Hand-over note after the visit.

The customer makes moulding-shop automation and sells through dealers. They want a three-axis servo take-out robot with a flipping wrist, size 1900, for presses of 1,000 to 1,200 t. Operators now lift large mouldings out by hand. Volume is 120 a year.

**Work**
- 1,900 mm vertical stroke. Tool and moulding together 35 kg, centre up to 120 mm off the tool face, turned 90° face down.
- Pick anywhere from 500 to 1,450 mm in front of the fixed platen's face.
- Set down 2,000 mm to the operator's side of the platen's middle, and reach 400 mm the other way.
- 1,000 mm down, 150 mm in, 150 mm back and up again in 3.5 s, without gripping time. Repeat within 0.5 mm.

**Room**
- At most 2,500 mm above the platen, for the crane. Parked without a tool, at most 500 mm in front of the platen's face, for mould changes.
- Up to 2,300 mm behind that face is free, above the injection unit.
- No post on the operator's side; a conveyor stands there.
- One lift, 800 kg at most.

**Fits**
- Platen top, centred on its middle: two rows of four M20 threads, 170 mm pitch, rows 272 mm apart, front row 44 mm behind the face.
- Existing tools: four M8, 60 mm high by 100 mm wide; two vacuum lines, one gripper line, one sensor lead.
- EUROMAP 67; three-phase 220 V fused at 25 A; air at 5 bar.

**Conditions**
- Inside the press's fence; two shifts, up to 40 °C, granulate dust, no grease on mouldings.
- Nothing may fall or let go when power or air fails.
- Dealers' fitters must change worn drive parts on the press.

Works cost should stay near €12,000. The customer mills up to 2.5 m, and also turns, grinds, welds, cuts and folds sheet, paints and assembles. Regular suppliers cast iron and aluminium, mould plastics, extrude, cut gears, harden, plate and anodise.

**Design reasoning**

**Down 1,900 mm, under the crane**

The vertical stroke and the crane height decide the arm first. A one-piece arm must still fill its guides when it is 1,900 mm down. The guides end about 1,000 mm above the platen, so the raised arm would stand 2,900 mm high against 2,500 allowed. I split it into two stages of 975 mm each. The top of the vertical cable chain is then the highest point, at 2,209 mm.

One motor moves both stages. A 20 mm toothed belt loops round a pulley at each end of the first stage. One run is clamped to the holder on the beam, the other to the second stage, which therefore moves twice as far. A second servo on the moving stage would add mass, cable and cost.

For crosswise motion, a fixed beam with a running carriage would stand over the mould all the time. To pick at 1,450 mm its end would be some 1,200 mm out, and the limit when parked is 500. So the whole beam slides through the carriage. Retracted to its stop, the tool face is 383 mm in front of the platen's face and the tail 2,056 mm behind it.

**Everything hangs from one end**

A gantry with a second post would be lighter for its stiffness, but the conveyor needs that floor. The traverse is a cantilever on the platen, with a tapered support under it for about half its length.

I estimate the moving masses as carriage 84 kg, beam with arm drive 110, first stage 32, second stage with wrist 30, and load 35: 291 kg. At full traverse the beam is 2,365 mm from the flange's middle. That gives 291 × 9.81 × 2.365 = 6.8 kN·m, and the overhanging tube and support add about 3. Over the 510 mm between the end bolts, that is about 10 kN in each of the two. Tipping toward the mould, 2.6 kN·m over the 272 mm between the rows, adds 2.4 kN. An M20 of class 8.8 has a proof load of 147 kN.

Twist matters more than bending. With the beam fully out, the moment about the tube is about 2.6 kN·m. A closed 250 × 150 × 8 tube has a torsion constant of about 49 × 10⁶ mm⁴; the same wall opened out has 768 × 8³/3 = 0.13 × 10⁶. Over the 770 mm beyond the support the tube twists 0.0005 rad, about 1 mm of sag at the load. A 300 × 200 × 10 tube would be stiffer, but adds about 100 kg and takes most of the lifting margin.

The same moment puts 13 kN on each rail line, 200 mm apart. Two pairs of long size 25 blocks sit under the beam to share it, and a third pair steadies the drive end. Two 45 mm stiffeners on the 15 mm carriage plate spread the load between the two rails. At about 7 kN each with the weight, against 32.7 kN rated, the blocks have room.

The beam is 100 × 150 × 8 tube. Fully out, some 130 kg hangs about 1.6 m beyond the last block and bends it about 1 mm, with the span between the blocks counted. That repeats every cycle, so teaching takes care of it.

**Drives**

A ball screw of 20 mm lead would have to turn at 3,600 rpm for 1.2 m/s, and one over 3 m long would whip. Racks need lubrication above the mouldings. I use open steel-cord toothed belts, clamped at both ends. The traverse and crosswise motors ride on the carriage, the arm's motor beside the beam's nose. Every pulley takes 240 mm of belt a turn.

- Traverse: 4.8 N·m × 10 × 0.9 / 0.0382 m = 1,131 N. Accelerating 291 kg at 2 m/s² takes 582 N.
- Crosswise: 565 N rated, for 207 kg × 2 = 414 N.
- Vertical: the second stage and load count double in weight and fourfold in inertia. Weight is (32 + 2 × 65) × 9.81 = 1,589 N. A 32 mm air cylinder lifts 346 N of it. Accelerating at 2.1 m/s² adds 613 N, in all 1,856 N against 2,262 rated. Without the cylinder the motor would have almost nothing left for friction.

The 50 mm belts are rated 6,750 N, the 30 mm belt 3,360 N. The torque limit is twice rated, so the belts see at most 4,524 and 1,131 N from their motors. The wide pulley overhangs its reducer; two ties beside it join the drive's cheeks, so that belt pull doesn't tilt the shaft.

The arm motor's spring brake holds 9.5 × 15 / 0.0382 = 3,730 N, more than twice the arm's weight with the air gone. On an overrun, the carriage brings 210 J to two 200 J shock absorbers, and the beam 149 J to one. Motors still pushing at their limit over the 25 mm stroke add 57 and 28 J.

**Turning the part**

The load's centre is 200 mm from the pivot: 35 × 9.81 × 0.2 = 69 N·m. A fourth servo and reducer would do it, but only two positions are needed and the cost aim favours air. A 100 mm cylinder pushes a rack on a 25-tooth, module 2 pinion: 3,927 N × 0.025 m × 0.95 = 93 N·m at stall, and I count on 70. An 80 mm cylinder stalls at 60 and fails. An upward start at 4.2 m/s² asks for 35 × (9.81 + 4.2) × 0.2 = 98 N·m. Adjustable bolts set both ends of the swing. The rack runs in a bronze cup, closed below, which keeps its grease off the moulding.

**Making 120 a year**

Patterns and core boxes for a pedestal don't pay at this number, so it is laser-cut S235 plate, welded under a stock tube. The beam's rail seats are milled 2 mm deep after welding. The traverse tube, 3,660 mm long, doesn't fit the mills; its seats are ground 0.5 mm deep and its rails are set to a straight edge. Belt clamps are sawn and milled S235, blackened. Drive plates and the wrist's body, head and cheeks are milled 6061, because they travel. Both arm stages are 6063 extrusions: a long hollow with screw bosses can't sensibly be milled. Covers and cabinet are folded DC01. Pinion and rack are C45 with induction-hardened teeth. Rails, reducers, motors, belts, cylinders and valves are bought parts that a dealer can replace.

**Lines, assembly and service**

Three cable chains follow the carriage, the beam and the arm. From the crosswise chain the wrist's and tool's lines run inside the beam, leave near its nose, climb the vertical chain and descend inside the second stage. Valves and ejectors sit on the carriage; servo drives and controller hang behind the pedestal.

The pedestal is welded, straightened, ground and drilled, then gets rails, tray and cabinet. The carriage goes onto its blocks, then both its drives from above. The beam slides in with the arm's drive fitted, then the arm with its wrist, then the valve housing, and last the chains and covers. Later, the carriage's two drives lift off with the carriage still on its rails. The doubling belt is an open length whose ends meet at the holder, so it can be changed with the arm in place.

**Against the brief**

- Vertical stroke: met. The first stage parks 10 mm clear of the upper buffer. A clamp cover as long as its clamp, 104 mm, would trip the lower limit switch 26 mm before the buffer and leave 2 × (975 − 10 − 26) = 1,878 mm. The switch itself has no room to move, so the cover is 90 mm long: 2 × (975 − 10 − 12) = 1,906 mm, with 12 mm left to stop in.
- Pick range: met, 433 to 1,633 mm between limit switches.
- Traverse: met, 2,265 mm to the operator's side and 515 the other way.
- Load and flip: the wrist holds the load still with 69 of the 93 N·m at stall. Swinging it back up leaves 1 of the 70 I count on, before the tool plate's own weight, so that isn't shown. The swing under full load is to be tested; if it fails, the cylinder needs a larger bore. Below 5 bar it will be slow or fail to lift. Starting upward at 4.2 m/s² it would need 98 against 93 at stall, so with a load the controller starts the arm upward at no more than 2 m/s²: 35 × (9.81 + 2) × 0.2 = 83 N·m.
- Take-out motion: 2 × (1.0 + 0.55) = 3.1 s. The slower loaded start, up to the tool's top speed of 1.6 m/s, adds (1.6 / 2 − 1.6 / 4.2) / 2 = 0.2 s. That makes 3.3 s of the 3.5 allowed; whether settling fits in the rest is to be tested.
- Repeatability: to be tested; I expect 0.2 mm.
- Height, parked projection, room behind and free floor: met, at 2,209 mm, 443 mm at the home switch and 2,056 mm, with no post.
- Mass: estimated at 640 kg, perhaps nearly 700 with all plate counted. To be weighed against 800.
- Platen threads, tool holes, tool lines and EUROMAP 67: met. Supply: met, about 15 A at motor rating behind a 20 A breaker.
- Power failure: met by the brake, detented valves for vacuum and gripper, and pilot check valves on the wrist.
- Air failure: the brake holds the arm. The wrist holds while its trapped air stays above 5 × 69 / 93 = 3.7 bar; its leakage has to be measured. The ejectors' non-return valves keep the vacuum only as long as the cups seal, which is to be tested; leaking cups would need a vacuum reservoir on each line. A gripper that is closed by air alone would let go, so a pilot check valve on the valve island holds the gripper line's air until the valve's other outlet opens it; for how long is to be tested. Once pressure drops the controller stops the robot and sounds the alarm, as the wrist can't turn the load for setting down without air.
- Dust and 40 °C: to be tested; the cabinet has a gasket, sealed cable entry and filtered fan, and a 10 mm filter mat behind the slots in its door, which would let dust in without it. The heat test must be run with the mat. Grease: the wrist's cup is closed, but the arm's guide blocks and the rails under the beam carry grease too. That stays open: to be watched in running-in, and any drip calls for guide blocks with solid lubricant instead of grease, as a tray under the beam's rails would strike their blocks.
- Drive and belt changes: to be tested on a press; the layout allows them. With its motor or a belt off the arm can drop, so a pin first locks both stages. Each has an 11 mm hole beside the doubling belt, and the holes line up where the arm parks. A headed 10 mm pin, which isn't in the parts list yet, goes through them and rests on the plate on top of the holder. Arm and load weigh (32 + 65) × 9.81 = 952 N, 43 mm from the first stage's wall: 952 × 43 / 98 = 418 MPa, so the pin is hardened. A dead arm is first hoisted up to there with its brake opened.
- Two shifts: not shown; the life of rails, belts and reducers has to be worked out from the customer's cycles per day.
- Cost: not costed; the parts list must be priced against €12,000 before release. Stock tube, laser-cut plate, belts and the air wrist serve it.

Two weak spots remain. If the doubling belt parts with the arm raised, the second stage can fall 975 mm, and its stop is meant for a short drop only. The belt's 2,700 N against about 900 N of load is the only safeguard so far, with the fence. That isn't enough to release it: a second belt or a catch between the stages must be added. Both stages must be pinned before anyone goes under the arm. And a full-speed overrun downward brings 93 J to two rubber buffers; that must be tested. Their rated energy has to come from the maker first, and if it is too low, shock absorbers must replace them.

design.py (build123d, millimetres) builds the pieces and their assembly, and ends with product, the parts list, where each made piece names the folder of its shop programs. Its other words: bodies: what moves as one, the first standing still; joins: how the copies of a body hold; joints: a tree, each at 0 in the pose drawn; stops: copies that meet at the end of a range; couples: gears, screws, belts and cables; cables: drawn only; order: each copy with the way it comes from, and how far; show: about six seconds of the product at work; stands: false if it is held, hung or bolted down; mounted: what a wall, door or bench holds; slings: cloth or cord fast to two bodies; edge: stands at a table's edge; carries: the load of its use; yearly: how many are made in a year; spec: the ratings, loads, sizes and flows of such a product; drives: what moves each axis; tools: tool points with their payload. Part 1 of 5:

FILE: design.py
"""Three-axis servo take-out robot, size 1900: Z traverse, X crosswise, Y telescopic arm, C flip."""

import math
from collections import namedtuple
from contextlib import contextmanager
from functools import cache

from build123d import *


UP, DOWN, RIGHT, LEFT, BACK, FRONT = (0, 0, 1), (0, 0, -1), (1, 0, 0), (-1, 0, 0), (0, 1, 0), (0, -1, 0)
ON, UNDER = (Align.CENTER, Align.CENTER, Align.MIN), (Align.CENTER, Align.CENTER, Align.MAX)
SIDES = (-1, 1)

# ISO metric screws
PITCH = {3: 0.5, 4: 0.7, 5: 0.8, 6: 1, 8: 1.25, 12: 1.75}
CLEAR = {3: 3.4, 4: 4.5, 5: 5.5, 6: 6.6, 8: 9, 10: 11}
HEAD = {3: 5.5, 4: 7, 5: 8.5, 6: 10, 8: 13}
HEX_KEY = {3: 2.5, 4: 3, 5: 4, 6: 5, 8: 6}
SPANNER = {6: 10, 8: 13, 10: 16, 12: 18}
CLINCH = {3: (4.2, 6.3, 1.5), 4: (5.4, 7.9, 2), 5: (6.4, 8.7, 2)}  # self-clinching nuts: hole, body, height
STUD_L, EARTH_STUD_L = 16, 12  # a turned M12 stud; an M6 clinch stud
DOWEL, DOWEL_L = 6, 16
LEAD_IN, SLIP, PRESS = 0.5, 0.02, 0.02  # chamfer on seats; play of a pilot; interference of a bearing ring (N7 bores, m5 journals)
DOWEL_SLIP = DOWEL + SLIP  # a dowel is tight in one piece, and slips into the one that comes off

# Strokes, from stop to stop
Z_STROKE, Z_HOME, X_STROKE, Y_STROKE, FLIP = 2880, 590, 1300, 975, 90  # Y_STROKE is that of each stage
LIMIT_LEAD, X_HOME = 50, 60
PAYLOAD = 35  # tool and moulding, with their centre up to 120 off the tool plate

# Profile rails: width, height, waist, screw, hole, counterbore, its depth; blocks: height, gap, width, length, steel length, hole pitches, thread depth
RAIL = {25: (23, 22, 16.6, 6, 7, 11, 9), 20: (20, 17.5, 14.6, 5, 6, 9.5, 8.5)}
BLOCK = {25: (40, 5.5, 48, 84, 58, 35, 35, 8), 20: (30, 4.6, 44, 77.5, 50.5, 36, 32, 6)}
RAIL_PITCH = 60
LONG_BLOCK = (104.6, 78.6, 50)  # size 25: length, steel length, hole pitch
SEAT = 2  # each pair of rails lies on seats milled so deep in one set-up, against the land that is left between them
SKIM = 0.5  # the pedestal and its tube are too large to mill: their seats are ground so deep
GUIDE_H, SMALL_GUIDE_H = BLOCK[25][0], BLOCK[20][0]

# Traverse tube and pedestal
TUBE_W, TUBE_H, TUBE_WALL, TUBE_R, TUBE_FRONT, TUBE_REAR, TUBE_TOP = 250, 150, 8, 14, -3480, 180, 660  # TUBE_TOP is at the rails' seats
TUBE_BOTTOM = TUBE_TOP + SKIM - TUBE_H
END_PLATE_T, END_PLATE_SET, END_PLATE_EAR = 12, 4, (144, 70)
EYEBOLT_X, EYEBOLT_Y = 62, (-100, -2000)  # M12 threads for lifting, above and about the centre of gravity; the eyebolts come out before the robot runs
FLANGE_W, FLANGE_L, FLANGE_T = 320, 610, 20 - SKIM
PLATEN_HOLE, PLATEN_X, PLATEN_PITCH = 22, 136, 170  # for M20 bolts in the platen
COLUMN_W, COLUMN_L, COLUMN_Y, COLUMN_T, WALL_SET = 220, 550, -495, 10, 10
COLUMN_FRONT, COLUMN_REAR = COLUMN_Y - COLUMN_L / 2, COLUMN_Y + COLUMN_L / 2
SADDLE_T, SADDLE_END = 12, -2090
COLUMN_TOP = TUBE_BOTTOM - SADDLE_T
SUPPORT_END, SUPPORT_ROOT, SUPPORT_SLOPE = -2050, 155, 9.5
SLING_HOLES, SLING_D = [(-1370, 378), (-1770, 413)], 65
BELLY_T, BELLY_L, BELLY_SET = 8, 1290, 8
RIB_W, RIB_H = 45, 70
Z_RAIL_X, Z_RAIL_L, Z_RAIL_Y = 100, 3600, -1630

# End stops, shock absorbers, buffers, sensors
STOP_L, STOP_W, STOP_H, STOP_HEEL, STOP_CREST, STOP_X = 38, 20, 56, 30, 21, 72
STOP_SCREWS = {8: (10, 47.5, 55), 6: (28, 22.5, 30)}  # screw: distance from the struck face, height of its seat, length
ABSORBER_D, ABSORBER_L, ABSORBER_HOLE, ABSORBER_STROKE, ABSORBER_BUTTON, ABSORBER_NUT = 25, 110, 25.5, 25, (22, 10), (30, 8)
ABSORBER_OUT = 45  # from the plate to the button's face
BUFFER_D, BUFFER_L, BUFFER_THREAD, BUFFER_STUD = 30, 20, 8, 10
DOG_L, DOG_W, DOG_H, DOG_HOLES = 80, 14, 10, 60
SENSOR_D, SENSOR_HOLE, SENSOR_L, SENSOR_GAP, SENSOR_X, SENSOR_Y = 12, 12.5, 62, 3, 38, -135

# Belts: high-flex steel cord; heights are above the face that the clamps sit on
Teeth = namedtuple("Teeth", "pitch back land high root tip groove_w groove_deep")
HTD8, HTD5 = Teeth(8, 1.5, 0.7, 3.2, 5.2, 2.8, 5.5, 3.5), Teeth(5, 0.9, 0.6, 2.1, 3.2, 1.7, 3.4, 2.3)
WIDE, NARROW, DOUBLING_W = 50, 30, 20
TEETH = {WIDE: HTD8, NARROW: HTD5, DOUBLING_W: HTD8}
PULLEY_TURN = 240  # belt to one turn of any pulley
PULLEY_R = PULLEY_TURN / (2 * math.pi)
PULLEY_FLANGE, PULLEY_EXTRA = 83, 8
BELT_TOP, JACK_Z = 14.2, 12.7
BED = {width: round(BELT_TOP - teeth.back - teeth.land, 1) for width, teeth in TEETH.items()}
CLAMPS = {"Z": ("Wide", 56, (8, 48)), "X": ("Narrow", 55, (8, 47)), "Y": ("Long", 104, (22, 52, 82))}  # kind, length of belt gripped, rows of screws
CLAMP_HEEL, CLAMP_HEEL_H, CLAMP_EDGE, COVER_T = 26, 20, 12, 10
GROOVE_EXTRA, LOCK_SLOT = 6, 16
TENSION_L, TENSION_GAP = 22, 14
LOCK_X, TENSION_X = -3 - LOCK_SLOT / 2, -CLAMP_HEEL - TENSION_GAP - TENSION_L / 2
FIXED_X = LOCK_X - (LOCK_SLOT - 6) / 2  # at a belt's fixed end the screws bear on the ends of the slots
JACK_Y = {WIDE: 14, NARROW: 9}
Z_BELT_L, X_BELT_L, Y_BELT_L = 3440, 1835, 1432  # from end to end; at full stroke the clamps stay clear of the idlers by more than the stops give
Z_BELT_START, X_BELT_START, X_BELT_Z, Y_BELT_START, Y_BELT_Y = 28, -129, 40, 1458, 110

# Belt drives
BEARINGS = {6202: (15, 35, 11, 21.4, 28.6), 6302: (15, 42, 13, 23.7, 35), 6909: (45, 68, 12, 52, 61)}  # bore, outside, width, and where the rings end
IDLER_D = {WIDE: 100, NARROW: 60}  # the least that the back of each belt may be bent round
IDLER_BEARING = {WIDE: 6302, NARROW: 6202}
IDLER_EXTRA, AXLE_D, COLLAR_D, COLLAR_L, AXLE_PILOT, PILLAR_SPIGOT, AXLE_THREAD, SPACER_BORE, END_FLOAT = 6, 15, 21, 4, 4, 10, 16, 15.2, 0.2
IDLER_Z = {width: BELT_TOP + d / 2 - 0.2 for width, d in IDLER_D.items()}  # the belt's tension presses its back onto the idlers
OMEGA = {WIDE: (82, 116), NARROW: (38, 112)}  # idlers' distance from the middle, pulley's height
CHEEK_T, CHEEK_GAP, CHEEK_L, CHEEK_SCREW, CHEEK_TOE, CHEEK_CROWN, TONGUE_L, TONGUE_Z, RELIEF_D = 12, 7, 244, 114, (18, 23), 50, 196, 27, 9
WINDOW_L, WINDOW_PLAY, CROWN_HOLES, GUARD_KNEE = 270, 0.3, 30, (136, 90)
TIE, TIE_AT, TIE_HOLES, TIE_THREAD = (12, 36, WIDE + 2 * CHEEK_GAP), (56, 133), 22, 15  # a block to each side of a wide pulley joins the two cheeks
REDUCER_W, REDUCER_PILOT, REDUCER_CIRCLE, SHAFT_D, SHAFT_L, SHAFT_SHOULDER = 90, 80, 100, 22, 50, 15
KEY_W, KEY_L, KEY_SUNK = 6, 32, 3.5  # DIN 6885
TAPER_D, TAPER_L, TAPER_RECESS, TAPER_SCREW = (51.7, 57), 38, 59, (9.5, 16, 55)  # taper bush 1615; its screws: diameter, length, circle
MOTOR_SHAFT, MOTOR_FLANGE_T, PILOT_H = 19, 10, 3
MOTOR_FACE = {80: (70, 90, 5), 100: (95, 115, 8)}  # servo flange: pilot, bolt circle, screw
DRIVES = {  # belt, motor flange, motor length, reducer length, ratio, watts, rated N m, grams of motor and reducer
    "Z": (WIDE, 100, 150, 95, 10, 1500, 4.8, 4700, 3600),
    "X": (NARROW, 80, 115, 78, 10, 750, 2.4, 2600, 3000),
    "Y": (WIDE, 100, 200, 120, 15, 2000, 6.4, 6900, 4500),
}
EFFICIENCY, MOTOR_RPM, OVERLOAD = 0.9, 3000, 3
TORQUE_LIMIT = 2  # set in the servo drives, in rated torques: what the belts' teeth bear

# Carriage: x as the product's, y from the beam's middle, z from the plate's top
CARRIAGE_Y, PLATE_T = -570, 15
CARRIAGE_TOP = TUBE_TOP + GUIDE_H + PLATE_T
PLATE_FRONT, PLATE_REAR, PLATE_LEFT, PLATE_NOSE, PLATE_RIGHT, PLATE_STEP = -510, 115, -130, -210, 335, -75
Z_BLOCK_Y, X_BLOCK_X, Z_DRIVE_Y, X_DRIVE_X = (-350, -60, 60), (-167, 290), -354, 15  # the two pairs under the beam share its overturning moment
STIFFENER_T, STIFFENER_H, STIFFENER_Y, STIFFENER_X, STIFFENER_ENDS = 12, 45, 58, (-115, -20, 220, 329), (8, 20)
MOTOR_PLATE_L, MOTOR_PLATE_Z = 158, (28, 160)
POST_T, POST_Z, POST_HOLES, GUARD_HOLES = 12, (114, 160), (125, 149), (25, 78)
BUMPER_T, BUMPER_X, BUMPER_Z, BUMPER_ARCH = 12, (49, 87), (5, 50), 32  # heights are above the rails' seats
FRONT_ABSORBER, REAR_ABSORBER = (68, 24), (50, GUIDE_H + PLATE_T / 2)  # x and height above the rails' seats
STRIKER_T, STRIKER_FRONT, STRIKER_NECK, STRIKER_SHOULDER, STRIKER_H = 20, 56, (75, 100), 126, 176
X_STOP_Y, X_STOP_Z, X_DOG_Z = 78, (64, 28), {"limit": 98, "home": 122}  # heights are on the beam
HOOD_X, HOOD_Y, HOOD_H, HOOD_SKIRT, HOOD_FOOT, HOOD_FOOT_Y, HOOD_SCREW_Y = (-62, 300), (-520, -216), 120, 7, 22, -302, (-288, -232)
JUNCTION, JUNCTION_AT = (125, 80, 45), (215, -258)
MOTOR_LEAD_HOLE = (120, -190, 34)
SENSOR_LEAD_HOLE, JUNCTION_LEAD_HOLE = (312, 118, 20), (235, 143, 14)
SHEET, THICK_SHEET, THIN_SHEET = 2, 3, 1.5  # inside bend radius = thickness

# Valve housing, in the carriage's coordinates
HOUSING_Y, HOUSING_LEFT, HOUSING_FLOOR, HOUSING_TOP, HOUSING_BEVEL, HOUSING_SEAM = (-170, 140), 97, 311, 475, 38, 236
HOUSING_CREST, HOUSING_BROW, HOUSING_CHIN = 312, (364, 397), 331
LEG_W, LEG_DEEP, LEG_LEAN, FOOT_T, FOOT_SIZE, FOOT_HOLES, LEG_HOLE = 78, 80, 16, 10, (130, 104), (108, 64), 62
LEG_X = HOUSING_CHIN - LEG_W / 2 - (HOUSING_FLOOR - FOOT_T) * math.tan(math.radians(LEG_LEAN))
LEG_Y = HOUSING_Y[0] + LEG_DEEP / 2
COVER_LIP, COVER_INSET, FLOOR_LIP = 12, 4, 22
GAUGE_X, GAUGE_Z, GAUGE_W, GAUGE_CUT, KNOCK_OUT = (149, 185, 219, 252), 353, 32, 26, (145, 425, 23)
SPARE_SLOT, SPARE_HOLES, SPARE_BRIDGE = (32, 13), 21, 4
BEACON_AT, BEACON_D, BEACON_H, BEACON_STUD = (272, -60), 66, 38, 22
VALVES_AT, VALVES, EJECTORS_AT, REGULATOR_AT, PRESSURE_AT = (170, -55), (100, 96, 62), ((145, 10), (205, 10)), (205, -124), (140, -124)
CHECK_VALVE = (14, 16)  # diameter and height, on the gripper's outlet
IO_BOARD, IO_BOARD_AT, BOARD_T, BOARD_EDGE, STANDOFF_H = (110, 90), (172, 85), 1.6, 5, 10
IO_PLUGS = {"controller": (47, 0), "valves": (-27, -38), "beacon": (4, -38), "spare": (25, -38), "sensors": (-24, 38), "arm": (22, 38), "vacuum": (-48, 0)}

# Crosswise beam: x as the product's, z from its underside
BEAM_W, BEAM_H, BEAM_WALL, BEAM_R, BEAM_NOSE, BEAM_TAIL, TAIL_BEVEL = 100, 150, 8, 12, -300, 1876, 88
BEAM_Z = CARRIAGE_TOP + GUIDE_H
X_RAIL_Y, X_RAIL_L, X_RAIL_X = 29, 2080, 803
KEEPER, KEEPER_GAP, SEAT_END, SEAT_R = (24, 23, 22), 3, -278, 10
SPARE_THREADS, NOSE_THREAD = (1591, 101, 16, 6), (-225, 92)  # first x, z, pitch and count of a row for a customer's switch dog; one for a hose clip
HOSE_HOLE, NOSE_HOLE, TOP_HOLE_X, LEAD_HOLE = 50, (-206, 47), 255, (-128, 75)
HOLDER_Y, HOLDER_Z = (-70, 175), (-95, 245)
Y_BLOCK_Z, Y_DRIVE_Z, Y_SENSOR_Z = (-53, 203), 75, 150  # a switch so far to each side of the drive sees a clamp's cover 25 before the upper buffer
COVER_CUT = 14  # off one end of the arm's clamp covers, so that the limit switch sees its cover only 12 before the lower buffer
HOLDER_FACE = BEAM_NOSE - PLATE_T

# Telescopic arm: each stage from the middle of its lower end
STAGE_D, STAGE1_W, STAGE1_L, STAGE1_Z, STAGE2_W, STAGE2_L, STAGE2_Z = 60, 120, 1456, 575, 90, 1513, 457
STAGE1_X = HOLDER_FACE - GUIDE_H - STAGE_D / 2
STAGE2_X = STAGE1_X - STAGE_D - SMALL_GUIDE_H
STAGE_WALL, STAGE_BOSS, STAGE1_WEB, CHANNEL_W, CHANNEL_D = 4, 14, 7, 50, 20
PORT_X, PORT1_Y, PORT2_Y = 23, 34, 38  # screw ports of the profiles
Y_RAIL_Y, ARM_RAIL_Y, ARM_RAIL_L, Y_RAIL_Z, ARM_RAIL_Z, ARM_BLOCK_Z = 42, 35, 1364, 739, 780, (39, 187, 309)
ACCESS_D, FLUTES_X, SLOT, SLOT_Z, SIDE_HOLE = 9, (-22, -19, 19, 22), (83, 30), (55, 1423), (75, 25)
RETURN_X, RETURN_Z, FORK_X, FORK_H, FORK_BASE, FORK_BASE_W, FORK_GAP, FORK_W = -14, 56, (-22, 44), 92, 12, 92, 33, 55
RETURN_RIB, RETURN_HEAD, BELT_SLOT, BELT_SLOT_X = COLLAR_L - END_FLOAT, (24, 3), (33, 18), 40
FORK_SPACER, FORK_SPACER_L = (28, 2.5), (FORK_GAP - RETURN_RIB) / 2 - BEARINGS[6202][2] - END_FLOAT
AXLE_SLOT, DRAW_Y = (AXLE_D + 6.1, AXLE_D + 0.1), (FORK_W + FORK_GAP) / 4  # two screws draw each axle along its slots and tension the doubling belt
GRIP_W, GRIP_T, GRIP_TEETH, GRIP_ROWS, GRIP_HOLES = 44, 10, 14, (-48, -24, 24, 48), 33
GRIP_L = GRIP_TEETH * HTD8.pitch
ANCHOR_Z, ARM_GRIP_Z = 308, 1404  # the doubling belt's ends butt in the middle of the anchor, and each has as many teeth in its grip as the arm's run
DOUBLING_L = 2 * (STAGE1_L + 2 * RETURN_Z) + PULLEY_TURN
ANCHOR_W, ANCHOR_HEAD, ANCHOR_HOLES = 18, 8, (36, 66, 96)
ANCHOR_H = STAGE_D / 2 + GUIDE_H - RETURN_X - PULLEY_R - HTD8.back
PAD_T = STAGE_D / 2 + SMALL_GUIDE_H + RETURN_X - PULLEY_R - HTD8.back
STAGE_STOP, STAGE_STOP_SCREWS, STAGE_STOP_GRIP, STAGE_STOP_BUFFER = (88, 52, 40), (2 * PORT_X, 32), 20, (45, 15)
ARM_STOP, ARM_STOP_BASE, ARM_STOP_BOSS, ARM_STOP_BUFFER = (30, 110, 52), 12, 32, 37
BELT_ARM, BELT_ARM_SET, BELT_ARM_HOLES, BELT_ARM_PINS, BELT_ARM_SINK, BELT_ARM_GRIP = (166, 88, 20), (57, 21), (-21, 16), (-31, 37), 10, 30  # its screws and dowels pass between the access holes of the arm's blocks
BALANCE_AT, BALANCE_BORE, BALANCE_STROKE = (-378, -94), 32, 1000
BALANCE_W, BALANCE_L, BALANCE_ROD, BALANCE_HOLES, BALANCE_COLLAR, BALANCE_OUT, BALANCE_THREAD = 47, BALANCE_STROKE + 94, 12, 32.5, (30, 18), 48, 22  # ISO 15552, with a longer rod
SEAT_T, STAY_T, STRIP_X, STRIP_END, STRIP_HOLES = 10, 6, -332, 22, (-58, -28)
PIN_D, PIN_Y, PARK = 10, 17.5, 10  # for service a hardened pin, 155 long under its head, goes through both stages where they park, and rests on the cylinder's stay
PIN_Z = BEAM_Z + HOLDER_Z[1] + STAY_T + PIN_D / 2 + 1
ROD_FOOT, ROD_TONGUE, ROD_FOOT_Z, ROD_SCREW_Z = (46, 44, 12), (46, 12, 50), 17, (16, 28)

# Wrist: from the middle of the pivot
PIVOT = (-483, -520, 367)
WRIST_X, WRIST_L, WRIST_Z, WRIST_R, WRIST_HEAD_T = (-50, 54), 200, (-47, 78), 12, 12
WRIST_SCREWS, WRIST_DOWELS = [(-37, -85), (-37, 0), (-37, 85), (46, -50), (46, 22), (46, 90)], [(-37, -45), (-37, 45)]
SWIVEL_R, SWIVEL_T, SWIVEL_L, SWIVEL_CIRCLE, SWIVEL_PILOT, SHIM_T, SWIVEL_HOLES = 46, 12, 68, 34, 2, 1, 30
TOOL_T, TOOL_HOLES = 12, (60, 100)  # four M8 for the tool
MODULE, PINION_TEETH, PINION_W, PINION_Y, BACKLASH, PINION_WAIST, PINION_COLLAR = 2, 25, 24, 57, 0.1, 38, 49
PINION_R, PINION_END, CENTRE_D = MODULE * PINION_TEETH / 2, WRIST_L / 2 + SHIM_T + SWIVEL_PILOT, 4
JOURNALS, WRIST_FLOAT = (44.99, 45.01), 0.5  # the near bearing floats on its journal, the far one holds the shaft
WRIST_BORE, PINION_ROOM, WRIST_POCKET, WRIST_POCKET_AT = 50, 56, (60, 106, 36), (5, -35)
RACK_D, RACK_OFF, RACK_L, RACK_TOP, RACK_FLAT, RACK_GAPS = 25, 8, 88, 39.5, 70, 11
RACK_X, RACK_STROKE = PINION_R + RACK_OFF, math.radians(FLIP) * PINION_R
BUSH_D, BUSH_GAP, BUSH_Z, BUSH_FLOOR, BUSH_WINDOW = 30, 0.05, (-55, 55), 3, (-5, 44)
FLIP_W, FLIP_BORE, FLIP_ROD, FLIP_OUT, FLIP_HOLES, FLIP_SINK, FLIP_STROKE, AIR_BAR = 113.5, 100, 20, 10, 89, 10, 42, 5  # ISO 21287; FLIP_OUT is what the retracted rod stands out
FLIP_L = FLIP_STROKE + 67
FLIP_STOP, REST_BUTTON = 32, (16, 5, 8)  # DIN 6321: head, its height, spigot
NIPPLE_D, NIPPLE_DEEP, NIPPLE_AF, NIPPLE_BODY, NIPPLE_HEAD = 6, 5.5, 7, 3, 6.5  # DIN 71412 A
PORTS, PORTS_Z, PORT_D, PORT_PITCH = (88, 20, 18), 64, 14, 18

# Cable chains: width, height, link pitch, bend radius
BIG_CHAIN, MID_CHAIN, SMALL_CHAIN, CHAIN_END = (100, 50, 55, 100), (75, 38, 46, 110), (57, 38, 46, 110), 44
CHAIN_INSIDE, LINK_RELIEF = {"Z": (75, 35), "X": (57, 25), "Y": (38, 25)}, 2
Z_LANES = {"X power": (-33, 8), "X encoder": (-24.5, 7), "air": (-15, 10), "signal": (-4.5, 9), "Y encoder": (4, 7), "Y power": (14, 11), "Z power": (25, 9), "Z encoder": (33.5, 7)}  # place, diameter
Z_CHAIN_AT, Z_CHAIN_RUNS = (190, -2435, 607), (330, 1305)  # middle of the bend; lower and upper run
X_CHAIN_X, X_CHAIN_RUNS = 1234, (894, 818)
Y_CHAIN_AT, Y_CHAIN_RUNS = (-376, -724, 2080), (10, 1095)
TRAY_Y, TRAY_W, TRAY_LIP, TRAY_TOP, TRAY_SCREWS = (-3360, -660), 122, 24, 560, 7
TRAY_Z = Z_CHAIN_AT[2] - BIG_CHAIN[3] - BIG_CHAIN[1] / 2
CHAIN_ARM_T, CHAIN_ARM_SCREWS, SPACER_D = 5, [(254, -495), (254, -435)], 14
BRACKET_W, BRACKET_FRONT, PERFORATION, PERFORATION_PITCH = 47, -188, 20, 35
LOW_BRACKET_Z, LOW_BRACKET_SCREWS, TOP_BRACKET_Z, TOP_BRACKET_SCREWS = (80, 235), (125, 203), (1328, 1386, 1503, 1629), (1353, 1453)

# Control box on the right of the pedestal: x along the tube, y up, z out of its back
BOX, BOX_Z, BOX_LIP, BOX_SCREWS, PANEL_SET = (540, 330, 230), 300, 22, (490, 260), 10
DOOR_SCREWS, PANEL, GASKET_T, GASKET_GAP, GASKET_W = (220, 304), (516, 282), 3, 2, 16
DOOR_Z = BOX[2] + GASKET_GAP
DOOR_FILTER, DOOR_FILTER_AT = (156, 106, 10), (150, -68)  # it reaches 8 past the door's slots all round
AMPLIFIERS = {"Y": (-185, 90, 12), "Z": (-88, 80, 10), "X": (-12, 50, 5.5)}  # place, width, rated amperes
AMPLIFIER_H, AMPLIFIER_Y, EAR = 170, -30, 7
SUPPLY, SUPPLY_AT, CONTROLLER, CONTROLLER_AT = (159, 97, 30), (126, 5), (150, 70, 40), (140, 98)
DIN_L, DIN_AT = 220, (128, -92)
SWITCHGEAR = {"Breaker": (-70, 54, 80, 70), "Control breaker": (-33, 18, 80, 70), "Contactor": (1, 45, 77, 86), "Safety relay": (37, 23, 90, 100), "Terminal block": (71, 40, 50, 42)}
BRAKE_BOARD, BRAKE_BOARD_AT, BRAKE_PLUGS = (80, 56), (-15, 105), {"supply": (18, -20), "release": (18, 20), "brake": (-18, -20)}
FAN, FAN_T, FAN_HOLES, FAN_AT, FAN_FILTER_T = 120, 25, 105, (-30, 115), 8
OUTLET_X, OUTLET, ENTRY, ENTRY_SCREWS = -105, (104, 30), (132, 50, 12), (116, 34)
ENTRY_ROWS = {name: 7 * (-1) ** k for k, name in enumerate(name for name in Z_LANES if name != "air")}
SOCKETS = {"Mains gland": (-110, 60, 25), "Pendant socket": (-110, 115, 25), "Press socket": (-110, 175, 40)}  # y, z, hole
FILTER_L, FILTER_AT, STOP_BUTTON_AT, PANEL_EARTH, WALL_EARTH, DOOR_EARTH = 76, (70, 143), (200, 100), (244, -58), (-20, 60), (100, 40)
SWITCH_AT, SWITCH_PLATE, SWITCH_BODY, SWITCH_HOLES, SWITCH_SHAFT = (-20, 180), (64, 6), (58, 48), 48, 12.5


# ---------------------------------------------------------------- places and common features

def at(x=0, y=0, z=0, up=UP, along=None):
    """A place whose z points up and whose x points along."""
    return Location(Plane((x, y, z), x_dir=along or (BACK if abs(up[0]) > 0.9 else RIGHT), z_dir=up))


def grid(dx, dy, z=0):
    return [Pos(i * dx / 2, j * dy / 2, z) for i in SIDES for j in SIDES]


def ring(d, count, z=0, start=0):
    return [Rot(0, 0, start + 360 * k / count) * Pos(d / 2, 0, z) for k in range(count)]


def each(frames, places):
    return [frame * place for frame in frames for place in places]


def lifted(places, h):
    return [place * Pos(0, 0, h) for place in places]


def drill(places, d, depth):
    with Locations(*places):
        Cylinder(d / 2, depth, align=UNDER, mode=Mode.SUBTRACT)


def tap(places, d, depth):
    """A blind thread, drilled three pitches deeper."""
    drill(places, d, depth)
    drill(places, d - PITCH[d], depth + 3 * PITCH[d])


def counterbore(places, d, depth, sink=None):
    drill(places, CLEAR[d], depth)
    drill(places, HEAD[d] + 1, sink or d + 0.5)


def clinch_holes(places, d, t):
    drill(places, CLINCH[d][0], t)


def stud_profile(z):
    """An M12 stud with its relief, on a shoulder at z."""
    return [(9.4, z), (9.4, z + 3.5), (12, z + 3.5), (12, z + STUD_L - 1.2), (9.6, z + STUD_L), (0, z + STUD_L)]


def seat(places, d, depth):
    """A bore that fits, with its lead-in."""
    drill(places, d, depth)
    with Locations(*places):
        Cone(d / 2, d / 2 + LEAD_IN, LEAD_IN, align=UNDER, mode=Mode.SUBTRACT)


def brick(x, y, z, mode=Mode.ADD):
    """A box between pairs of limits."""
    with Locations((min(x), min(y), min(z))):
        Box(abs(x[1] - x[0]), abs(y[1] - y[0]), abs(z[1] - z[0]), align=Align.MIN, mode=mode)


def about(size, middle=0):
    return middle - size / 2, middle + size / 2


def rod(d, z0, z1, mode=Mode.ADD):
    with Locations((0, 0, min(z0, z1))):
        Cylinder(d / 2, abs(z1 - z0), align=ON, mode=mode)


def corners(points, radii):
    """A path with rounded corners, as (start, end) for straights and (start, middle, end) for arcs."""
    points = [Vector(p) for p in points]
    radii = radii if isinstance(radii, list) else [radii] * (len(points) - 2)
    path, last = [], points[0]
    for a, b, c, r in zip(points, points[1:], points[2:], radii):
        u, v = (a - b).normalized(), (c - b).normalized()
        half = math.radians(u.get_angle(v)) / 2
        if r == 0 or half > 1.57:
            path, last = path + [(last, b)], b
            continue
        start, end = b + u * (r / math.tan(half)), b + v * (r / math.tan(half))
        path += [(last, start)] * ((start - last).length > 1e-4) + [(start, b + (u + v).normalized() * (r / math.sin(half) - r), end)]
        last = end
    return path + [(last, points[-1])] * ((points[-1] - last).length > 1e-4)


def edges_of(path):
    return [Edge.make_line(*step) if len(step) == 2 else Edge.make_three_point_arc(*step) for step in path]


def outline(points, radii=0):
    """A face within points, with a radius for each corner."""
    radii = radii if isinstance(radii, list) else [radii] * len(points)
    start = (Vector(points[-1]) + Vector(points[0])) / 2
    face = Face(Wire(edges_of(corners([start, *points, start], radii)))).clean()
    return face if face.normal_at().Z > 0 else -face


def band(path, left, right):
    """The face between two offsets of a path."""
    a, b = ([tuple(e @ t + (e % t).rotate(Axis.Z, 90) * off for t in ((0, 1) if e.geom_type == GeomType.LINE else (0, 0.5, 1))) for e in edges_of(path)] for off in (left, -right))
    face = Face(Wire(edges_of([*a, (a[-1][-1], b[-1][-1]), *b[::-1], (b[0][0], a[0][0])])))
    return face if face.normal_at().Z > 0 else -face


def bent(points, t):
    """The section of a sheet whose middle follows the points."""
    return band(corners(points, 1.5 * t), t / 2, t / 2)


def flange(a, b, out, up, leg, t):
    """A square bend on a sheet's edge from a to b, in the middle of its thickness; the leg counts from the sheet's outside."""
    a, b, out, up = map(Vector, (a, b, out, up))
    extrude(Plane(a, x_dir=out, z_dir=out.cross(up)) * bent([(0, 0), (1.5 * t, 0), (1.5 * t, leg - t / 2)], t), amount=(b - a).length, dir=(b - a).normalized())


def turned(profile):
    """Revolves (diameter, z) pairs about z."""
    revolve(Plane.XZ * outline([(d / 2, z) for d, z in profile]), Axis.Z)


def lying(face, y0, y1, mode=Mode.ADD):
    """Extrudes a section in x and z from y0 to y1."""
    extrude(Plane.XZ.offset(-y0) * face, amount=y1 - y0, dir=BACK, mode=mode)


def across(face, x0, x1, mode=Mode.ADD):
    """Extrudes a section in y and z from x0 to x1."""
    extrude(Plane.YZ.offset(x0) * face, amount=x1 - x0, dir=RIGHT, mode=mode)


def box_section(w, h, wall, r):
    with BuildSketch() as section:
        RectangleRounded(w, h, r)
        RectangleRounded(w - 2 * wall, h - 2 * wall, r - wall, mode=Mode.SUBTRACT)
    return section.sketch


def slots(places, length, width, depth):
    with Locations(*places):
        add(Solid.extrude(outline([(i * length / 2, j * width / 2) for i, j in ((1, 1), (-1, 1), (-1, -1), (1, -1))], width / 2), (0, 0, -depth)), mode=Mode.SUBTRACT)


# The frames of the links, and of the belts: x along the belt, z off the face that its clamps sit on, y toward the motor
TUBE, LAND = Pos(0, 0, TUBE_TOP), Pos(0, 0, TUBE_TOP + SKIM)
CARRIAGE = Pos(0, CARRIAGE_Y, CARRIAGE_TOP)
BEAM = Pos(0, CARRIAGE_Y, BEAM_Z)
STAGE1, STAGE2, WRIST = Pos(STAGE1_X, CARRIAGE_Y, STAGE1_Z), Pos(STAGE2_X, CARRIAGE_Y, STAGE2_Z), Pos(*PIVOT)
CABINET = at(COLUMN_W / 2, COLUMN_Y, BOX_Z, RIGHT, BACK)
BELT = {
    "Z": LAND * at(0, Z_BELT_START, 0, UP, FRONT),
    "X": BEAM * at(X_BELT_START, -BEAM_W / 2, X_BELT_Z, FRONT, RIGHT),
    "Y": STAGE1 * at(STAGE_D / 2 + SKIM, Y_BELT_Y, Y_BELT_START, RIGHT, DOWN),
}
BELT_L = {"Z": Z_BELT_L, "X": X_BELT_L, "Y": Y_BELT_L}
DRIVE = {
    "Z": LAND * at(0, CARRIAGE_Y + Z_DRIVE_Y, 0, UP, FRONT),
    "X": BEAM * at(X_DRIVE_X, -BEAM_W / 2, X_BELT_Z, FRONT, RIGHT),
    "Y": BEAM * at(HOLDER_FACE - GUIDE_H + SKIM, Y_BELT_Y, Y_DRIVE_Z, RIGHT, DOWN),
}
CHAIN = {  # x out of the bend, z from the run with the outer tongue to that with the inner one
    "Z": at(*Z_CHAIN_AT, UP, FRONT),
    "X": BEAM * Pos(X_CHAIN_X, 0, BEAM_H - SEAT + MID_CHAIN[1] / 2 + MID_CHAIN[3]),
    "Y": at(*Y_CHAIN_AT, RIGHT, UP),
}
CHAINS = {"Z": (BIG_CHAIN, Z_CHAIN_RUNS), "X": (MID_CHAIN, X_CHAIN_RUNS), "Y": (SMALL_CHAIN, Y_CHAIN_RUNS)}
CHEEK_FOOT = GUIDE_H + PLATE_T - SKIM  # the arm's belt lies as far under its drive as the traverse's, so that both take the same cheeks


def seen_from(frame, places):
    return each([frame.inverse()], places)


def rail_holes(length):
    count = int((length - 16) // RAIL_PITCH) + 1
    return [Pos((k - (count - 1) / 2) * RAIL_PITCH, 0, 0) for k in range(count)]


def block_sizes(size, long=False):
    h, gap, w, *lengths, pitch, deep = BLOCK[size]
    return h, gap, w, *(LONG_BLOCK if long else lengths), pitch, deep


def block_holes(size, long=False):
    return grid(*block_sizes(size, long)[5:7], BLOCK[size][0])


def clamp_ends(axis):
    """Both ends of a belt; its tensioner is at the second."""
    return [BELT[axis], BELT[axis] * at(BELT_L[axis], 0, 0, UP, LEFT)]


def clamp_holes(width, x, z=0):
    return [Pos(x, s * (width / 2 + 5), z) for s in SIDES]


def cover_holes(axis, z):
    return [Pos(x, s * (DRIVES[axis][0] + CLAMP_EDGE + 1) / 2, z) for x in CLAMPS[axis][2] for s in SIDES]


def clamp_grooves(axis):
    width = DRIVES[axis][0]
    return [at((k + 0.5) * TEETH[width].pitch, 0, BED[width], UP, BACK) for k in range(CLAMPS[axis][1] // TEETH[width].pitch)]


def omega(width):
    """The angle at which a belt leaves the idlers for the pulley, and what the loop adds to its length."""
    (spread, height), radii = OMEGA[width], IDLER_D[width] / 2 + TEETH[width].back + PULLEY_R
    apart = math.hypot(height - IDLER_Z[width], spread)
    rise = math.atan2(height - IDLER_Z[width], spread) + math.asin(radii / apart)
    return math.degrees(rise), 2 * (radii * rise + math.sqrt(apart ** 2 - radii ** 2) - spread)


def belt_seats(axis):
    width, (fixed, tensioned) = DRIVES[axis][0], clamp_ends(axis)
    return each([fixed], clamp_holes(width, FIXED_X)) + each([tensioned], clamp_holes(width, LOCK_X) + clamp_holes(width, TENSION_X))


def chain_holes(axis, end):
    """The screws of a chain's tongue (0 the outer, 1 the inner), on the face that it lies on."""
    (_, h, _, r), runs = CHAINS[axis]
    return [CHAIN[axis] * Pos(-runs[end] - CHAIN_END / 2, s * (CHAIN_INSIDE[axis][0] / 2 - 7), (r if end else -r) - h / 2) for s in SIDES]


def cheek_holes(axis):
    return each([DRIVE[axis]], grid(2 * CHEEK_SCREW, WIDE + 2 * CHEEK_GAP + CHEEK_T, CHEEK_FOOT))


def drive_window(frame):
    """The cross that lets a drive's idlers and tongues through its plate."""
    with Locations(frame * Pos(0, 0, CHEEK_FOOT)):
        Box(WINDOW_L, WIDE + 2 * CHEEK_GAP - 2, PLATE_T, align=UNDER, mode=Mode.SUBTRACT)
        Box(TONGUE_L + 2 * WINDOW_PLAY, WIDE + 2 * (CHEEK_GAP + CHEEK_T + WINDOW_PLAY), PLATE_T, align=UNDER, mode=Mode.SUBTRACT)


def board_holes(size, z=0):
    return grid(size[0] - 2 * BOARD_EDGE, size[1] - 2 * BOARD_EDGE, z)


def ears(length, z=0):
    return [Pos(s * (length / 2 + EAR), 0, z) for s in SIDES]


Z_RAILS = [TUBE * at(s * Z_RAIL_X, Z_RAIL_Y, 0, UP, BACK) for s in SIDES]
Z_BLOCKS = [TUBE * at(s * Z_RAIL_X, CARRIAGE_Y + y, 0, UP, way) for s in SIDES for y, way in zip(Z_BLOCK_Y, (FRONT, FRONT, BACK))]
X_RAILS = [BEAM * at(X_RAIL_X, s * X_RAIL_Y, 0, DOWN) for s in SIDES]
X_BLOCKS = [BEAM * at(x, s * X_RAIL_Y, 0, DOWN, way) for s in SIDES for x, way in zip(X_BLOCK_X, (LEFT, RIGHT))]
Y_RAILS = [STAGE1 * at(STAGE_D / 2, s * Y_RAIL_Y, Y_RAIL_Z, RIGHT, UP) for s in SIDES]
Y_BLOCKS = [BEAM * at(HOLDER_FACE - GUIDE_H, s * Y_RAIL_Y, z, RIGHT, way) for s in SIDES for z, way in zip(Y_BLOCK_Z, (UP, DOWN))]
ARM_RAILS = [STAGE2 * at(STAGE_D / 2, s * ARM_RAIL_Y, ARM_RAIL_Z, RIGHT, UP) for s in SIDES]
ARM_BLOCKS = [STAGE1 * at(-STAGE_D / 2 - SMALL_GUIDE_H, s * ARM_RAIL_Y, z, RIGHT, UP) for s in SIDES for z in ARM_BLOCK_Z]
Z_LAND, X_LAND, Y_LAND, ARM_LAND = (2 * apart - RAIL[size][0] for apart, size in ((Z_RAIL_X, 25), (X_RAIL_Y, 25), (Y_RAIL_Y, 25), (ARM_RAIL_Y, 20)))
BLOCK_LAND = 2 * ARM_RAIL_Y - BLOCK[20][2]
FRONT_ABSORBERS = [TUBE * at(s * FRONT_ABSORBER[0], CARRIAGE_Y + PLATE_FRONT - BUMPER_T, FRONT_ABSORBER[1], FRONT) for s in SIDES]
REAR_ABSORBERS = [TUBE * at(s * REAR_ABSORBER[0], TUBE_REAR, REAR_ABSORBER[1], FRONT) for s in SIDES]
X_ABSORBERS = [BEAM * at(s * STRIKER_T / 2, X_STOP_Y, z, (s, 0, 0)) for s, z in zip(SIDES, X_STOP_Z)]
Z_STOPS = [LAND * at(s * STOP_X, CARRIAGE_Y + PLATE_FRONT - BUMPER_T - ABSORBER_OUT - Z_STROKE + Z_HOME, 0, UP, BACK) for s in SIDES]
X_STOPS = [BEAM * at(s * (STRIKER_T / 2 + ABSORBER_OUT) + x, BEAM_W / 2, z, BACK, (-s, 0, 0)) for s, x, z in zip(SIDES, (0, X_STROKE), X_STOP_Z)]
STOP_HOLES = {d: [Pos(-x, 0, 0)] for d, (x, _, _) in STOP_SCREWS.items()}
Y_STOPS = [at(STAGE1_X + STAGE_D / 2, CARRIAGE_Y, BEAM_Z + z, RIGHT, way) for z, way in (
    (HOLDER_Z[0] - SEAT_T - BUFFER_L - ARM_STOP[0] / 2, UP), (HOLDER_Z[1] + STAY_T + BUFFER_L + ARM_STOP[0] / 2 + Y_STROKE, DOWN))]
STAGE_STOP_Z = STAGE2_L - STAGE_STOP[1] / 2
STAGE_STOPS = [STAGE1 * at(0, STAGE1_W / 2, STAGE2_Z - STAGE1_Z + STAGE_STOP_Z - Y_STROKE - BUFFER_L - STAGE_STOP[1], BACK, LEFT), STAGE2 * at(0, STAGE2_W / 2, STAGE_STOP_Z, BACK, RIGHT)]
STAGE_STOP_FACE = at(STAGE_STOP_BUFFER[0], STAGE_STOP[1] / 2, STAGE_STOP_BUFFER[1], BACK)
DOG_PAST = DOG_L / 2 - LIMIT_LEAD  # from the end of a stroke to the middle of its limit dog
Z_DOGS = [LAND * at(x, CARRIAGE_Y + SENSOR_Y + y, 0, UP, BACK) for x, y in ((SENSOR_X, 0), (-SENSOR_X, Z_HOME + DOG_PAST), (-SENSOR_X, Z_HOME - Z_STROKE - DOG_PAST))]
X_DOGS = [BEAM * at(x, BEAM_W / 2, X_DOG_Z[track], BACK) for x, track in ((X_HOME + DOG_L / 2, "home"), (-DOG_PAST, "limit"), (X_STROKE + DOG_PAST, "limit"))]
Z_SENSORS = [LAND * Pos(s * SENSOR_X, CARRIAGE_Y + SENSOR_Y, DOG_H + SENSOR_GAP) for s in SIDES]
X_SENSORS = [BEAM * at(0, BEAM_W / 2 + DOG_H + SENSOR_GAP, z, BACK) for z in X_DOG_Z.values()]
Y_SENSORS = [DRIVE["Y"] * at(s * Y_SENSOR_Z, 0, BELT_TOP + COVER_T + SENSOR_GAP, UP, LEFT) for s in SIDES]
GRIP_GROOVES = [at((k + 0.5) * HTD8.pitch - GRIP_L / 2, 0, 0, UP, BACK) for k in range(GRIP_TEETH)]
GRIP_SCREWS = [Pos(x, s * GRIP_HOLES / 2, 0) for x in GRIP_ROWS for s in SIDES]
ANCHOR_HALVES = [Pos(s * GRIP_L / 2, 0, 0) for s in SIDES]
HOSE_SLOTS = [at(0, -STAGE2_W / 2, z, FRONT, UP) for z in SLOT_Z]
DOG_SCREWS = [Pos(s * DOG_HOLES / 2, 0, 0) for s in SIDES]
KEEPERS = [[rail * Pos(s * (X_RAIL_L / 2 + KEEPER_GAP + KEEPER[0] / 2), 0, 0) for rail in X_RAILS] for s in SIDES]
TRAY_HOLES = [at(TUBE_W / 2, TRAY_Y[0] + 60 + k * (TRAY_Y[1] - TRAY_Y[0] - 120) / (TRAY_SCREWS - 1), TRAY_TOP - 18, RIGHT) for k in range(TRAY_SCREWS)]
CROWN_Z = OMEGA[WIDE][1] + CHEEK_CROWN
CROWN_SCREWS = grid(CROWN_HOLES, WIDE + 2 * CHEEK_GAP + CHEEK_T, CROWN_Z + THIN_SHEET)
TIES = [Pos(s * TIE_AT[0], TIE_AT[1], 0) for s in SIDES]
TIE_SCREWS = [Pos(0, s * TIE_HOLES / 2, 0) for s in SIDES]
X_AXLES = [DRIVE["X"] * at(s * OMEGA[NARROW][0], CARRIAGE_TOP - BEAM_Z - X_BELT_Z, IDLER_Z[NARROW], BACK) for s in SIDES]
POST_H = BEAM_Z + X_BELT_Z + NARROW / 2 + CHEEK_GAP - CARRIAGE_TOP
POSTS = [CARRIAGE * Pos(X_DRIVE_X + s * (MOTOR_PLATE_L - POST_T) / 2, -BEAM_W / 2, 0) for s in SIDES]
POST_SCREWS = [Pos(0, -z, 0) for z in POST_HOLES]
HOOD_SCREWS = [Pos(x + s * (HOOD_FOOT - 8), y, 0) for x, s in zip(HOOD_X, SIDES) for y in HOOD_SCREW_Y]
JUNCTION_SCREWS = each([Pos(*JUNCTION_AT, HOOD_H)], ears(JUNCTION[0] - 4 * EAR))
FOOT = Pos(LEG_X, LEG_Y, 0)
FORKS = [STAGE1 * at(RETURN_X, 0, 0, DOWN), STAGE1 * at(RETURN_X, 0, STAGE1_L, UP)]
FORK_SCREWS = each([Pos(-RETURN_X, 0, 0)], grid(2 * PORT_X, 2 * PORT1_Y))
DRAW_SCREWS = [Pos(0, s * DRAW_Y, FORK_H) for s in SIDES]
AXLE_SLOTS = [at(0, s * FORK_W / 2, RETURN_Z, (0, s, 0), UP) for s in SIDES]
ANCHOR, ARM_GRIP = (STAGE1 * at(RETURN_X + s * (PULLEY_R - HTD8.land), 0, z, (s, 0, 0), UP) for s, z in ((1, ANCHOR_Z), (-1, ARM_GRIP_Z)))
ANCHOR_SCREWS = [at(BEAM_NOSE, CARRIAGE_Y, STAGE1_Z + ANCHOR_Z + z, RIGHT) for z in ANCHOR_HOLES]
BELT_ARMS = [at(*(end * Pos(x, 0, 0)).position, RIGHT, DOWN) for end, x in zip(clamp_ends("Y"), BELT_ARM_SET)]
BELT_ARM_SCREWS, BELT_ARM_DOWELS = ([at(x, STAGE1_W / 2 - Y_BELT_Y, -BELT_ARM_SINK, BACK) for x in row] for row in (BELT_ARM_HOLES, BELT_ARM_PINS))
STRIP_SCREWS = [Pos(HOLDER_FACE + PLATE_T / 2, y, 0) for y in STRIP_HOLES]
ROD_BRACKET = STAGE1 * at(BALANCE_AT[0] - STAGE1_X, -STAGE1_W / 2, ROD_FOOT_Z, FRONT)
ROD_SCREWS = [Pos(STAGE1_X + STAGE_D / 2 + SKIM - BELT_ARM_SINK - BALANCE_AT[0], z, 0) for z in ROD_SCREW_Z]
LOW_BRACKET_HOLES = [at(HOLDER_FACE + PLATE_T / 2, HOLDER_Y[0], z, FRONT) for z in LOW_BRACKET_SCREWS]
TOP_BRACKET_HOLES = [at(-STAGE_D / 2, s * PORT2_Y, z, LEFT) for s in SIDES for z in TOP_BRACKET_SCREWS]
FLIP_AT = Pos(RACK_X, PINION_Y, WRIST_Z[1] + WRIST_HEAD_T)
FLIP_STOPS = [at(WRIST_X[0], 0, FLIP_STOP, LEFT), at(FLIP_STOP, 0, WRIST_Z[0], DOWN)]
REST_BUTTONS = [at(-SWIVEL_L, 0, s * FLIP_STOP, RIGHT) for s in SIDES]
NIPPLE = at(WRIST_X[0], PINION_Y, 0, LEFT)
PORTS_AT = at(STAGE2_X - PIVOT[0], -WRIST_L / 2, PORTS_Z, FRONT)
PORTS_SCREWS = [Pos(s * (PORTS[0] / 2 - 5), 0, 0) for s in SIDES]
SWIVELS = [at(0, s * (WRIST_L / 2 + SHIM_T), 0, (0, s, 0)) for s in SIDES]
SWIVEL_SCREWS = [at(-SWIVEL_L, k * SWIVEL_HOLES, SWIVEL_T / 2, LEFT) for k in (-1, 0, 1)]
DECK = HOUSING_FLOOR + SHEET
COVER_SCREWS = [at(HOUSING_LEFT + THIN_SHEET, y, HOUSING_FLOOR + 13, LEFT) for y in (-90, 80)]
LIP_SCREWS = [at(x, HOUSING_Y[1], HOUSING_TOP - 12, BACK) for x in (160, 215)]
ON_DECK = {  # place, length between the ears
    "Valve island": [(Pos(*VALVES_AT, DECK), VALVES[0])],
    "Ejector": [(Pos(*p, DECK), 28) for p in EJECTORS_AT],
    "Balance regulator": [(Pos(*REGULATOR_AT, DECK), 30)],
    "Pressure switch": [(Pos(*PRESSURE_AT, DECK), 28)],
}
DECK_SCREWS = [hole for units in ON_DECK.values() for place, length in units for hole in each([place], ears(length))]
IO_BOARD_SCREWS = each([Pos(*IO_BOARD_AT, DECK)], board_holes(IO_BOARD))
PANEL_TOP = SHEET + PANEL_SET + THICK_SHEET

ON_PANEL = {
    **{f"{axis} servo drive": (at(x, AMPLIFIER_Y, PANEL_TOP, UP, BACK), AMPLIFIER_H) for axis, (x, _, _) in AMPLIFIERS.items()},
    "Power supply": (Pos(*SUPPLY_AT, PANEL_TOP), SUPPLY[0]),
    "Controller": (Pos(*CONTROLLER_AT, PANEL_TOP), CONTROLLER[0]),
    "DIN rail": (Pos(*DIN_AT, PANEL_TOP), DIN_L - 4 * EAR),
}
PANEL_SCREWS = [hole for place, length in ON_PANEL.values() for hole in each([place], ears(length))]
DOOR_HOLES = [Pos(k * DOOR_SCREWS[0], s * DOOR_SCREWS[1] / 2, BOX[2]) for k in (-1, 0, 1) for s in SIDES]
OUTLET_PLACE = at(OUTLET_X, BOX[1] / 2, Z_CHAIN_AT[0] - COLUMN_W / 2, BACK, UP)
ENTRY_HOLES = each([OUTLET_PLACE], grid(*ENTRY_SCREWS))
FAN_PLACE = at(-BOX[0] / 2, *FAN_AT, LEFT)
FILTER_PLACE = at(BOX[0] / 2, *FILTER_AT, RIGHT, DOWN)
FILTER_SCREWS = each([FILTER_PLACE], ears(FILTER_L))
SWITCH_PLACE = at(BOX[0] / 2, *SWITCH_AT, RIGHT)
SWITCH_SCREWS = grid(SWITCH_HOLES, SWITCH_HOLES)
EARTHS = {"panel": Pos(*PANEL_EARTH, PANEL_TOP), "wall": at(BOX[0] / 2 - SHEET, *WALL_EARTH, LEFT), "door": at(*DOOR_EARTH, DOOR_Z, DOWN)}


# ---------------------------------------------------------------- pedestal and traverse

@cache
def make_base_flange():
    with BuildPart() as flange_plate:
        with BuildSketch():
            RectangleRounded(FLANGE_W, FLANGE_L, 10)
            with GridLocations(2 * PLATEN_X, PLATEN_PITCH, 2, 4):
                Circle(PLATEN_HOLE / 2, mode=Mode.SUBTRACT)
        extrude(amount=FLANGE_T)
    return flange_plate.part


def pedestal_side(box_holes):
    nose = SUPPORT_ROOT + (COLUMN_FRONT - SUPPORT_END) * math.tan(math.radians(SUPPORT_SLOPE))
    with BuildPart() as side:
        extrude(outline([(COLUMN_REAR, FLANGE_T), (COLUMN_REAR, COLUMN_TOP), (SUPPORT_END, COLUMN_TOP), (SUPPORT_END, nose), (COLUMN_FRONT, SUPPORT_ROOT), (COLUMN_FRONT, FLANGE_T)], [0, 0, 0, 15, 6, 0]), COLUMN_T)
        drill([Pos(*p, COLUMN_T) for p in SLING_HOLES], SLING_D, COLUMN_T)
        if box_holes:
            drill(each([Pos(COLUMN_Y, BOX_Z, COLUMN_T)], grid(*BOX_SCREWS)), 8, COLUMN_T)
    return side.part


@cache
def make_mould_side():
    return pedestal_side(False)


@cache
def make_nozzle_side():
    return pedestal_side(True)


@cache
def make_pedestal_wall():
    with BuildPart() as wall:
        brick(about(COLUMN_W - 2 * COLUMN_T), (0, COLUMN_TOP - FLANGE_T), (0, COLUMN_T))
        drill([Pos(0, COLUMN_TOP - 120, COLUMN_T)], SLING_D, COLUMN_T)  # vent
    return wall.part


@cache
def make_belly_plate():
    with BuildPart() as belly:
        brick(about(COLUMN_W - 2 * COLUMN_T), (-BELLY_L, 0), (-BELLY_T, 0))
    return belly.part


@cache
def make_saddle_plate():
    with BuildPart() as saddle:
        with BuildSketch():
            RectangleRounded(TUBE_W, COLUMN_REAR - SADDLE_END, 6)
        extrude(amount=SADDLE_T)
    return saddle.part


@cache
def make_rib():
    with BuildPart() as rib:
        extrude(outline([(8, 0), (RIB_W, 0), (RIB_W, 5), (5, RIB_H), (0, RIB_H), (0, 8)]), COLUMN_T)
    return rib.part


@cache
def make_traverse_tube():
    with BuildPart() as tube:
        lying(Pos(0, SKIM - TUBE_H / 2) * box_section(TUBE_W, TUBE_H, TUBE_WALL, TUBE_R), TUBE_FRONT, TUBE_REAR)
        for s in SIDES:
            brick((s * Z_LAND / 2, s * TUBE_W / 2), (TUBE_FRONT, TUBE_REAR), (0, SKIM), Mode.SUBTRACT)
        drill(seen_from(TUBE, each(Z_RAILS, rail_holes(Z_RAIL_L)) + belt_seats("Z") + TRAY_HOLES), 6, TUBE_WALL)
        for d, holes in STOP_HOLES.items():
            drill(seen_from(TUBE, each(Z_STOPS, holes)), d, TUBE_WALL)
        drill(seen_from(TUBE, each(Z_DOGS, DOG_SCREWS)), 5, TUBE_WALL)
        drill([Pos(s * EYEBOLT_X, y, SKIM) for s in SIDES for y in EYEBOLT_Y], 12, TUBE_WALL)
    return tube.part


@cache
def make_end_plate():
    w, ear, low = TUBE_W / 2 - END_PLATE_SET, END_PLATE_EAR[0] / 2, SKIM + END_PLATE_SET - TUBE_H
    half = [(w, low), (w, SKIM - END_PLATE_SET), (ear, SKIM - END_PLATE_SET), (ear, END_PLATE_EAR[1])]
    with BuildPart() as plate:
        extrude(outline(half + [(-x, z) for x, z in half[::-1]], [10, 10, 4, 15, 15, 4, 10, 10]), END_PLATE_T)
        drill([Pos(s * REAR_ABSORBER[0], REAR_ABSORBER[1], END_PLATE_T) for s in SIDES], ABSORBER_HOLE, END_PLATE_T)
    return plate.part


@cache
def make_chain_tray():
    t = THICK_SHEET
    with BuildPart() as tray:
        lying(bent([(t / 2, TRAY_TOP - TRAY_Z), (t / 2, -t / 2), (TRAY_W - t / 2, -t / 2), (TRAY_W - t / 2, TRAY_LIP - t)], t), *TRAY_Y)
        across(outline([(TRAY_Y[0], 8), (TRAY_Y[0] + 20, TRAY_LIP - t), (TRAY_Y[0], TRAY_LIP - t)]), TRAY_W - t, TRAY_W, Mode.SUBTRACT)
        here = Pos(TUBE_W / 2, 0, TRAY_Z)
        drill(lifted(seen_from(here, TRAY_HOLES), t), CLEAR[6], t)
        clinch_holes(seen_from(here, chain_holes("Z", 0)), 5, t)
    return tray.part


@cache
def make_end_stop():
    with BuildPart() as stop:
        lying(outline([(0, 0), (0, STOP_H), (-STOP_CREST, STOP_H), (-STOP_L, STOP_HEEL), (-STOP_L, 0)]), *about(STOP_W))
        for d, (_, grip, _) in STOP_SCREWS.items():
            counterbore(lifted(STOP_HOLES[d], STOP_H), d, STOP_H, STOP_H - grip)
    return stop.part


@cache
def make_sensor_dog():
    with BuildPart() as dog:
        Box(DOG_L, DOG_W, DOG_H, align=ON)
        counterbore(lifted(DOG_SCREWS, DOG_H), 5, DOG_H)
    return dog.part


# ---------------------------------------------------------------- belt ends and drives

def clamp_base(axis):
    width, (_, grip, _) = DRIVES[axis][0], CLAMPS[axis]
    with BuildPart() as base:
        brick((-CLAMP_HEEL, grip), about(width + 2 * CLAMP_EDGE), (0, BED[width]))
        brick((-CLAMP_HEEL, 0), about(width + 2 * CLAMP_EDGE), (BED[width], CLAMP_HEEL_H))
        slots(clamp_grooves(axis), width + GROOVE_EXTRA, TEETH[width].groove_w, TEETH[width].groove_deep)
        slots(clamp_holes(width, LOCK_X, CLAMP_HEEL_H), LOCK_SLOT, CLEAR[6], CLAMP_HEEL_H)
        drill(cover_holes(axis, BED[width]), 5, BED[width])
        tap([at(-CLAMP_HEEL, s * JACK_Y[width], JACK_Z, LEFT) for s in SIDES], 6, 20)
    return base.part


def clamp_cover(axis, cut=0):
    with BuildPart() as cover:
        brick((0.5, CLAMPS[axis][1] - cut), about(DRIVES[axis][0] + 2 * CLAMP_EDGE), (0, COVER_T))
        counterbore(cover_holes(axis, COVER_T), 5, COVER_T, 5.2)
    return cover.part


def tension_block(width):
    with BuildPart() as block:
        Box(TENSION_L, width + 2 * CLAMP_EDGE, CLAMP_HEEL_H, align=ON)
        drill(clamp_holes(width, 0, CLAMP_HEEL_H), CLEAR[6], CLAMP_HEEL_H)
        drill([at(-TENSION_L / 2, s * JACK_Y[width], JACK_Z, LEFT) for s in SIDES], CLEAR[6], TENSION_L)
    return block.part


@cache
def make_wide_clamp():
    return clamp_base("Z")


@cache
def make_narrow_clamp():
    return clamp_base("X")


@cache
def make_long_clamp():
    return clamp_base("Y")


@cache
def make_wide_clamp_cover():
    return clamp_cover("Z")


@cache
def make_narrow_clamp_cover():
    return clamp_cover("X")


@cache
def make_long_clamp_cover():
    return clamp_cover("Y", COVER_CUT)


@cache
def make_wide_tension_block():
    return tension_block(WIDE)


@cache
def make_narrow_tension_block():
    return tension_block(NARROW)


def drive_bores(width):
    """Seats for the reducer and both axles in a plate that lies on z = 0 and faces the pulley there; y is the height above the belt's seat."""
    spread, height = OMEGA[width]
    seat([Pos(0, height, CHEEK_T)], REDUCER_PILOT, CHEEK_T)
    counterbore(each([at(0, height, 0, DOWN)], ring(REDUCER_CIRCLE, 4, 0, 45)), 6, CHEEK_T)
    axles = [at(s * spread, IDLER_Z[width], 0, DOWN) for s in SIDES]
    seat(axles, AXLE_D, AXLE_PILOT)
    drill(axles, CLEAR[8], CHEEK_T)
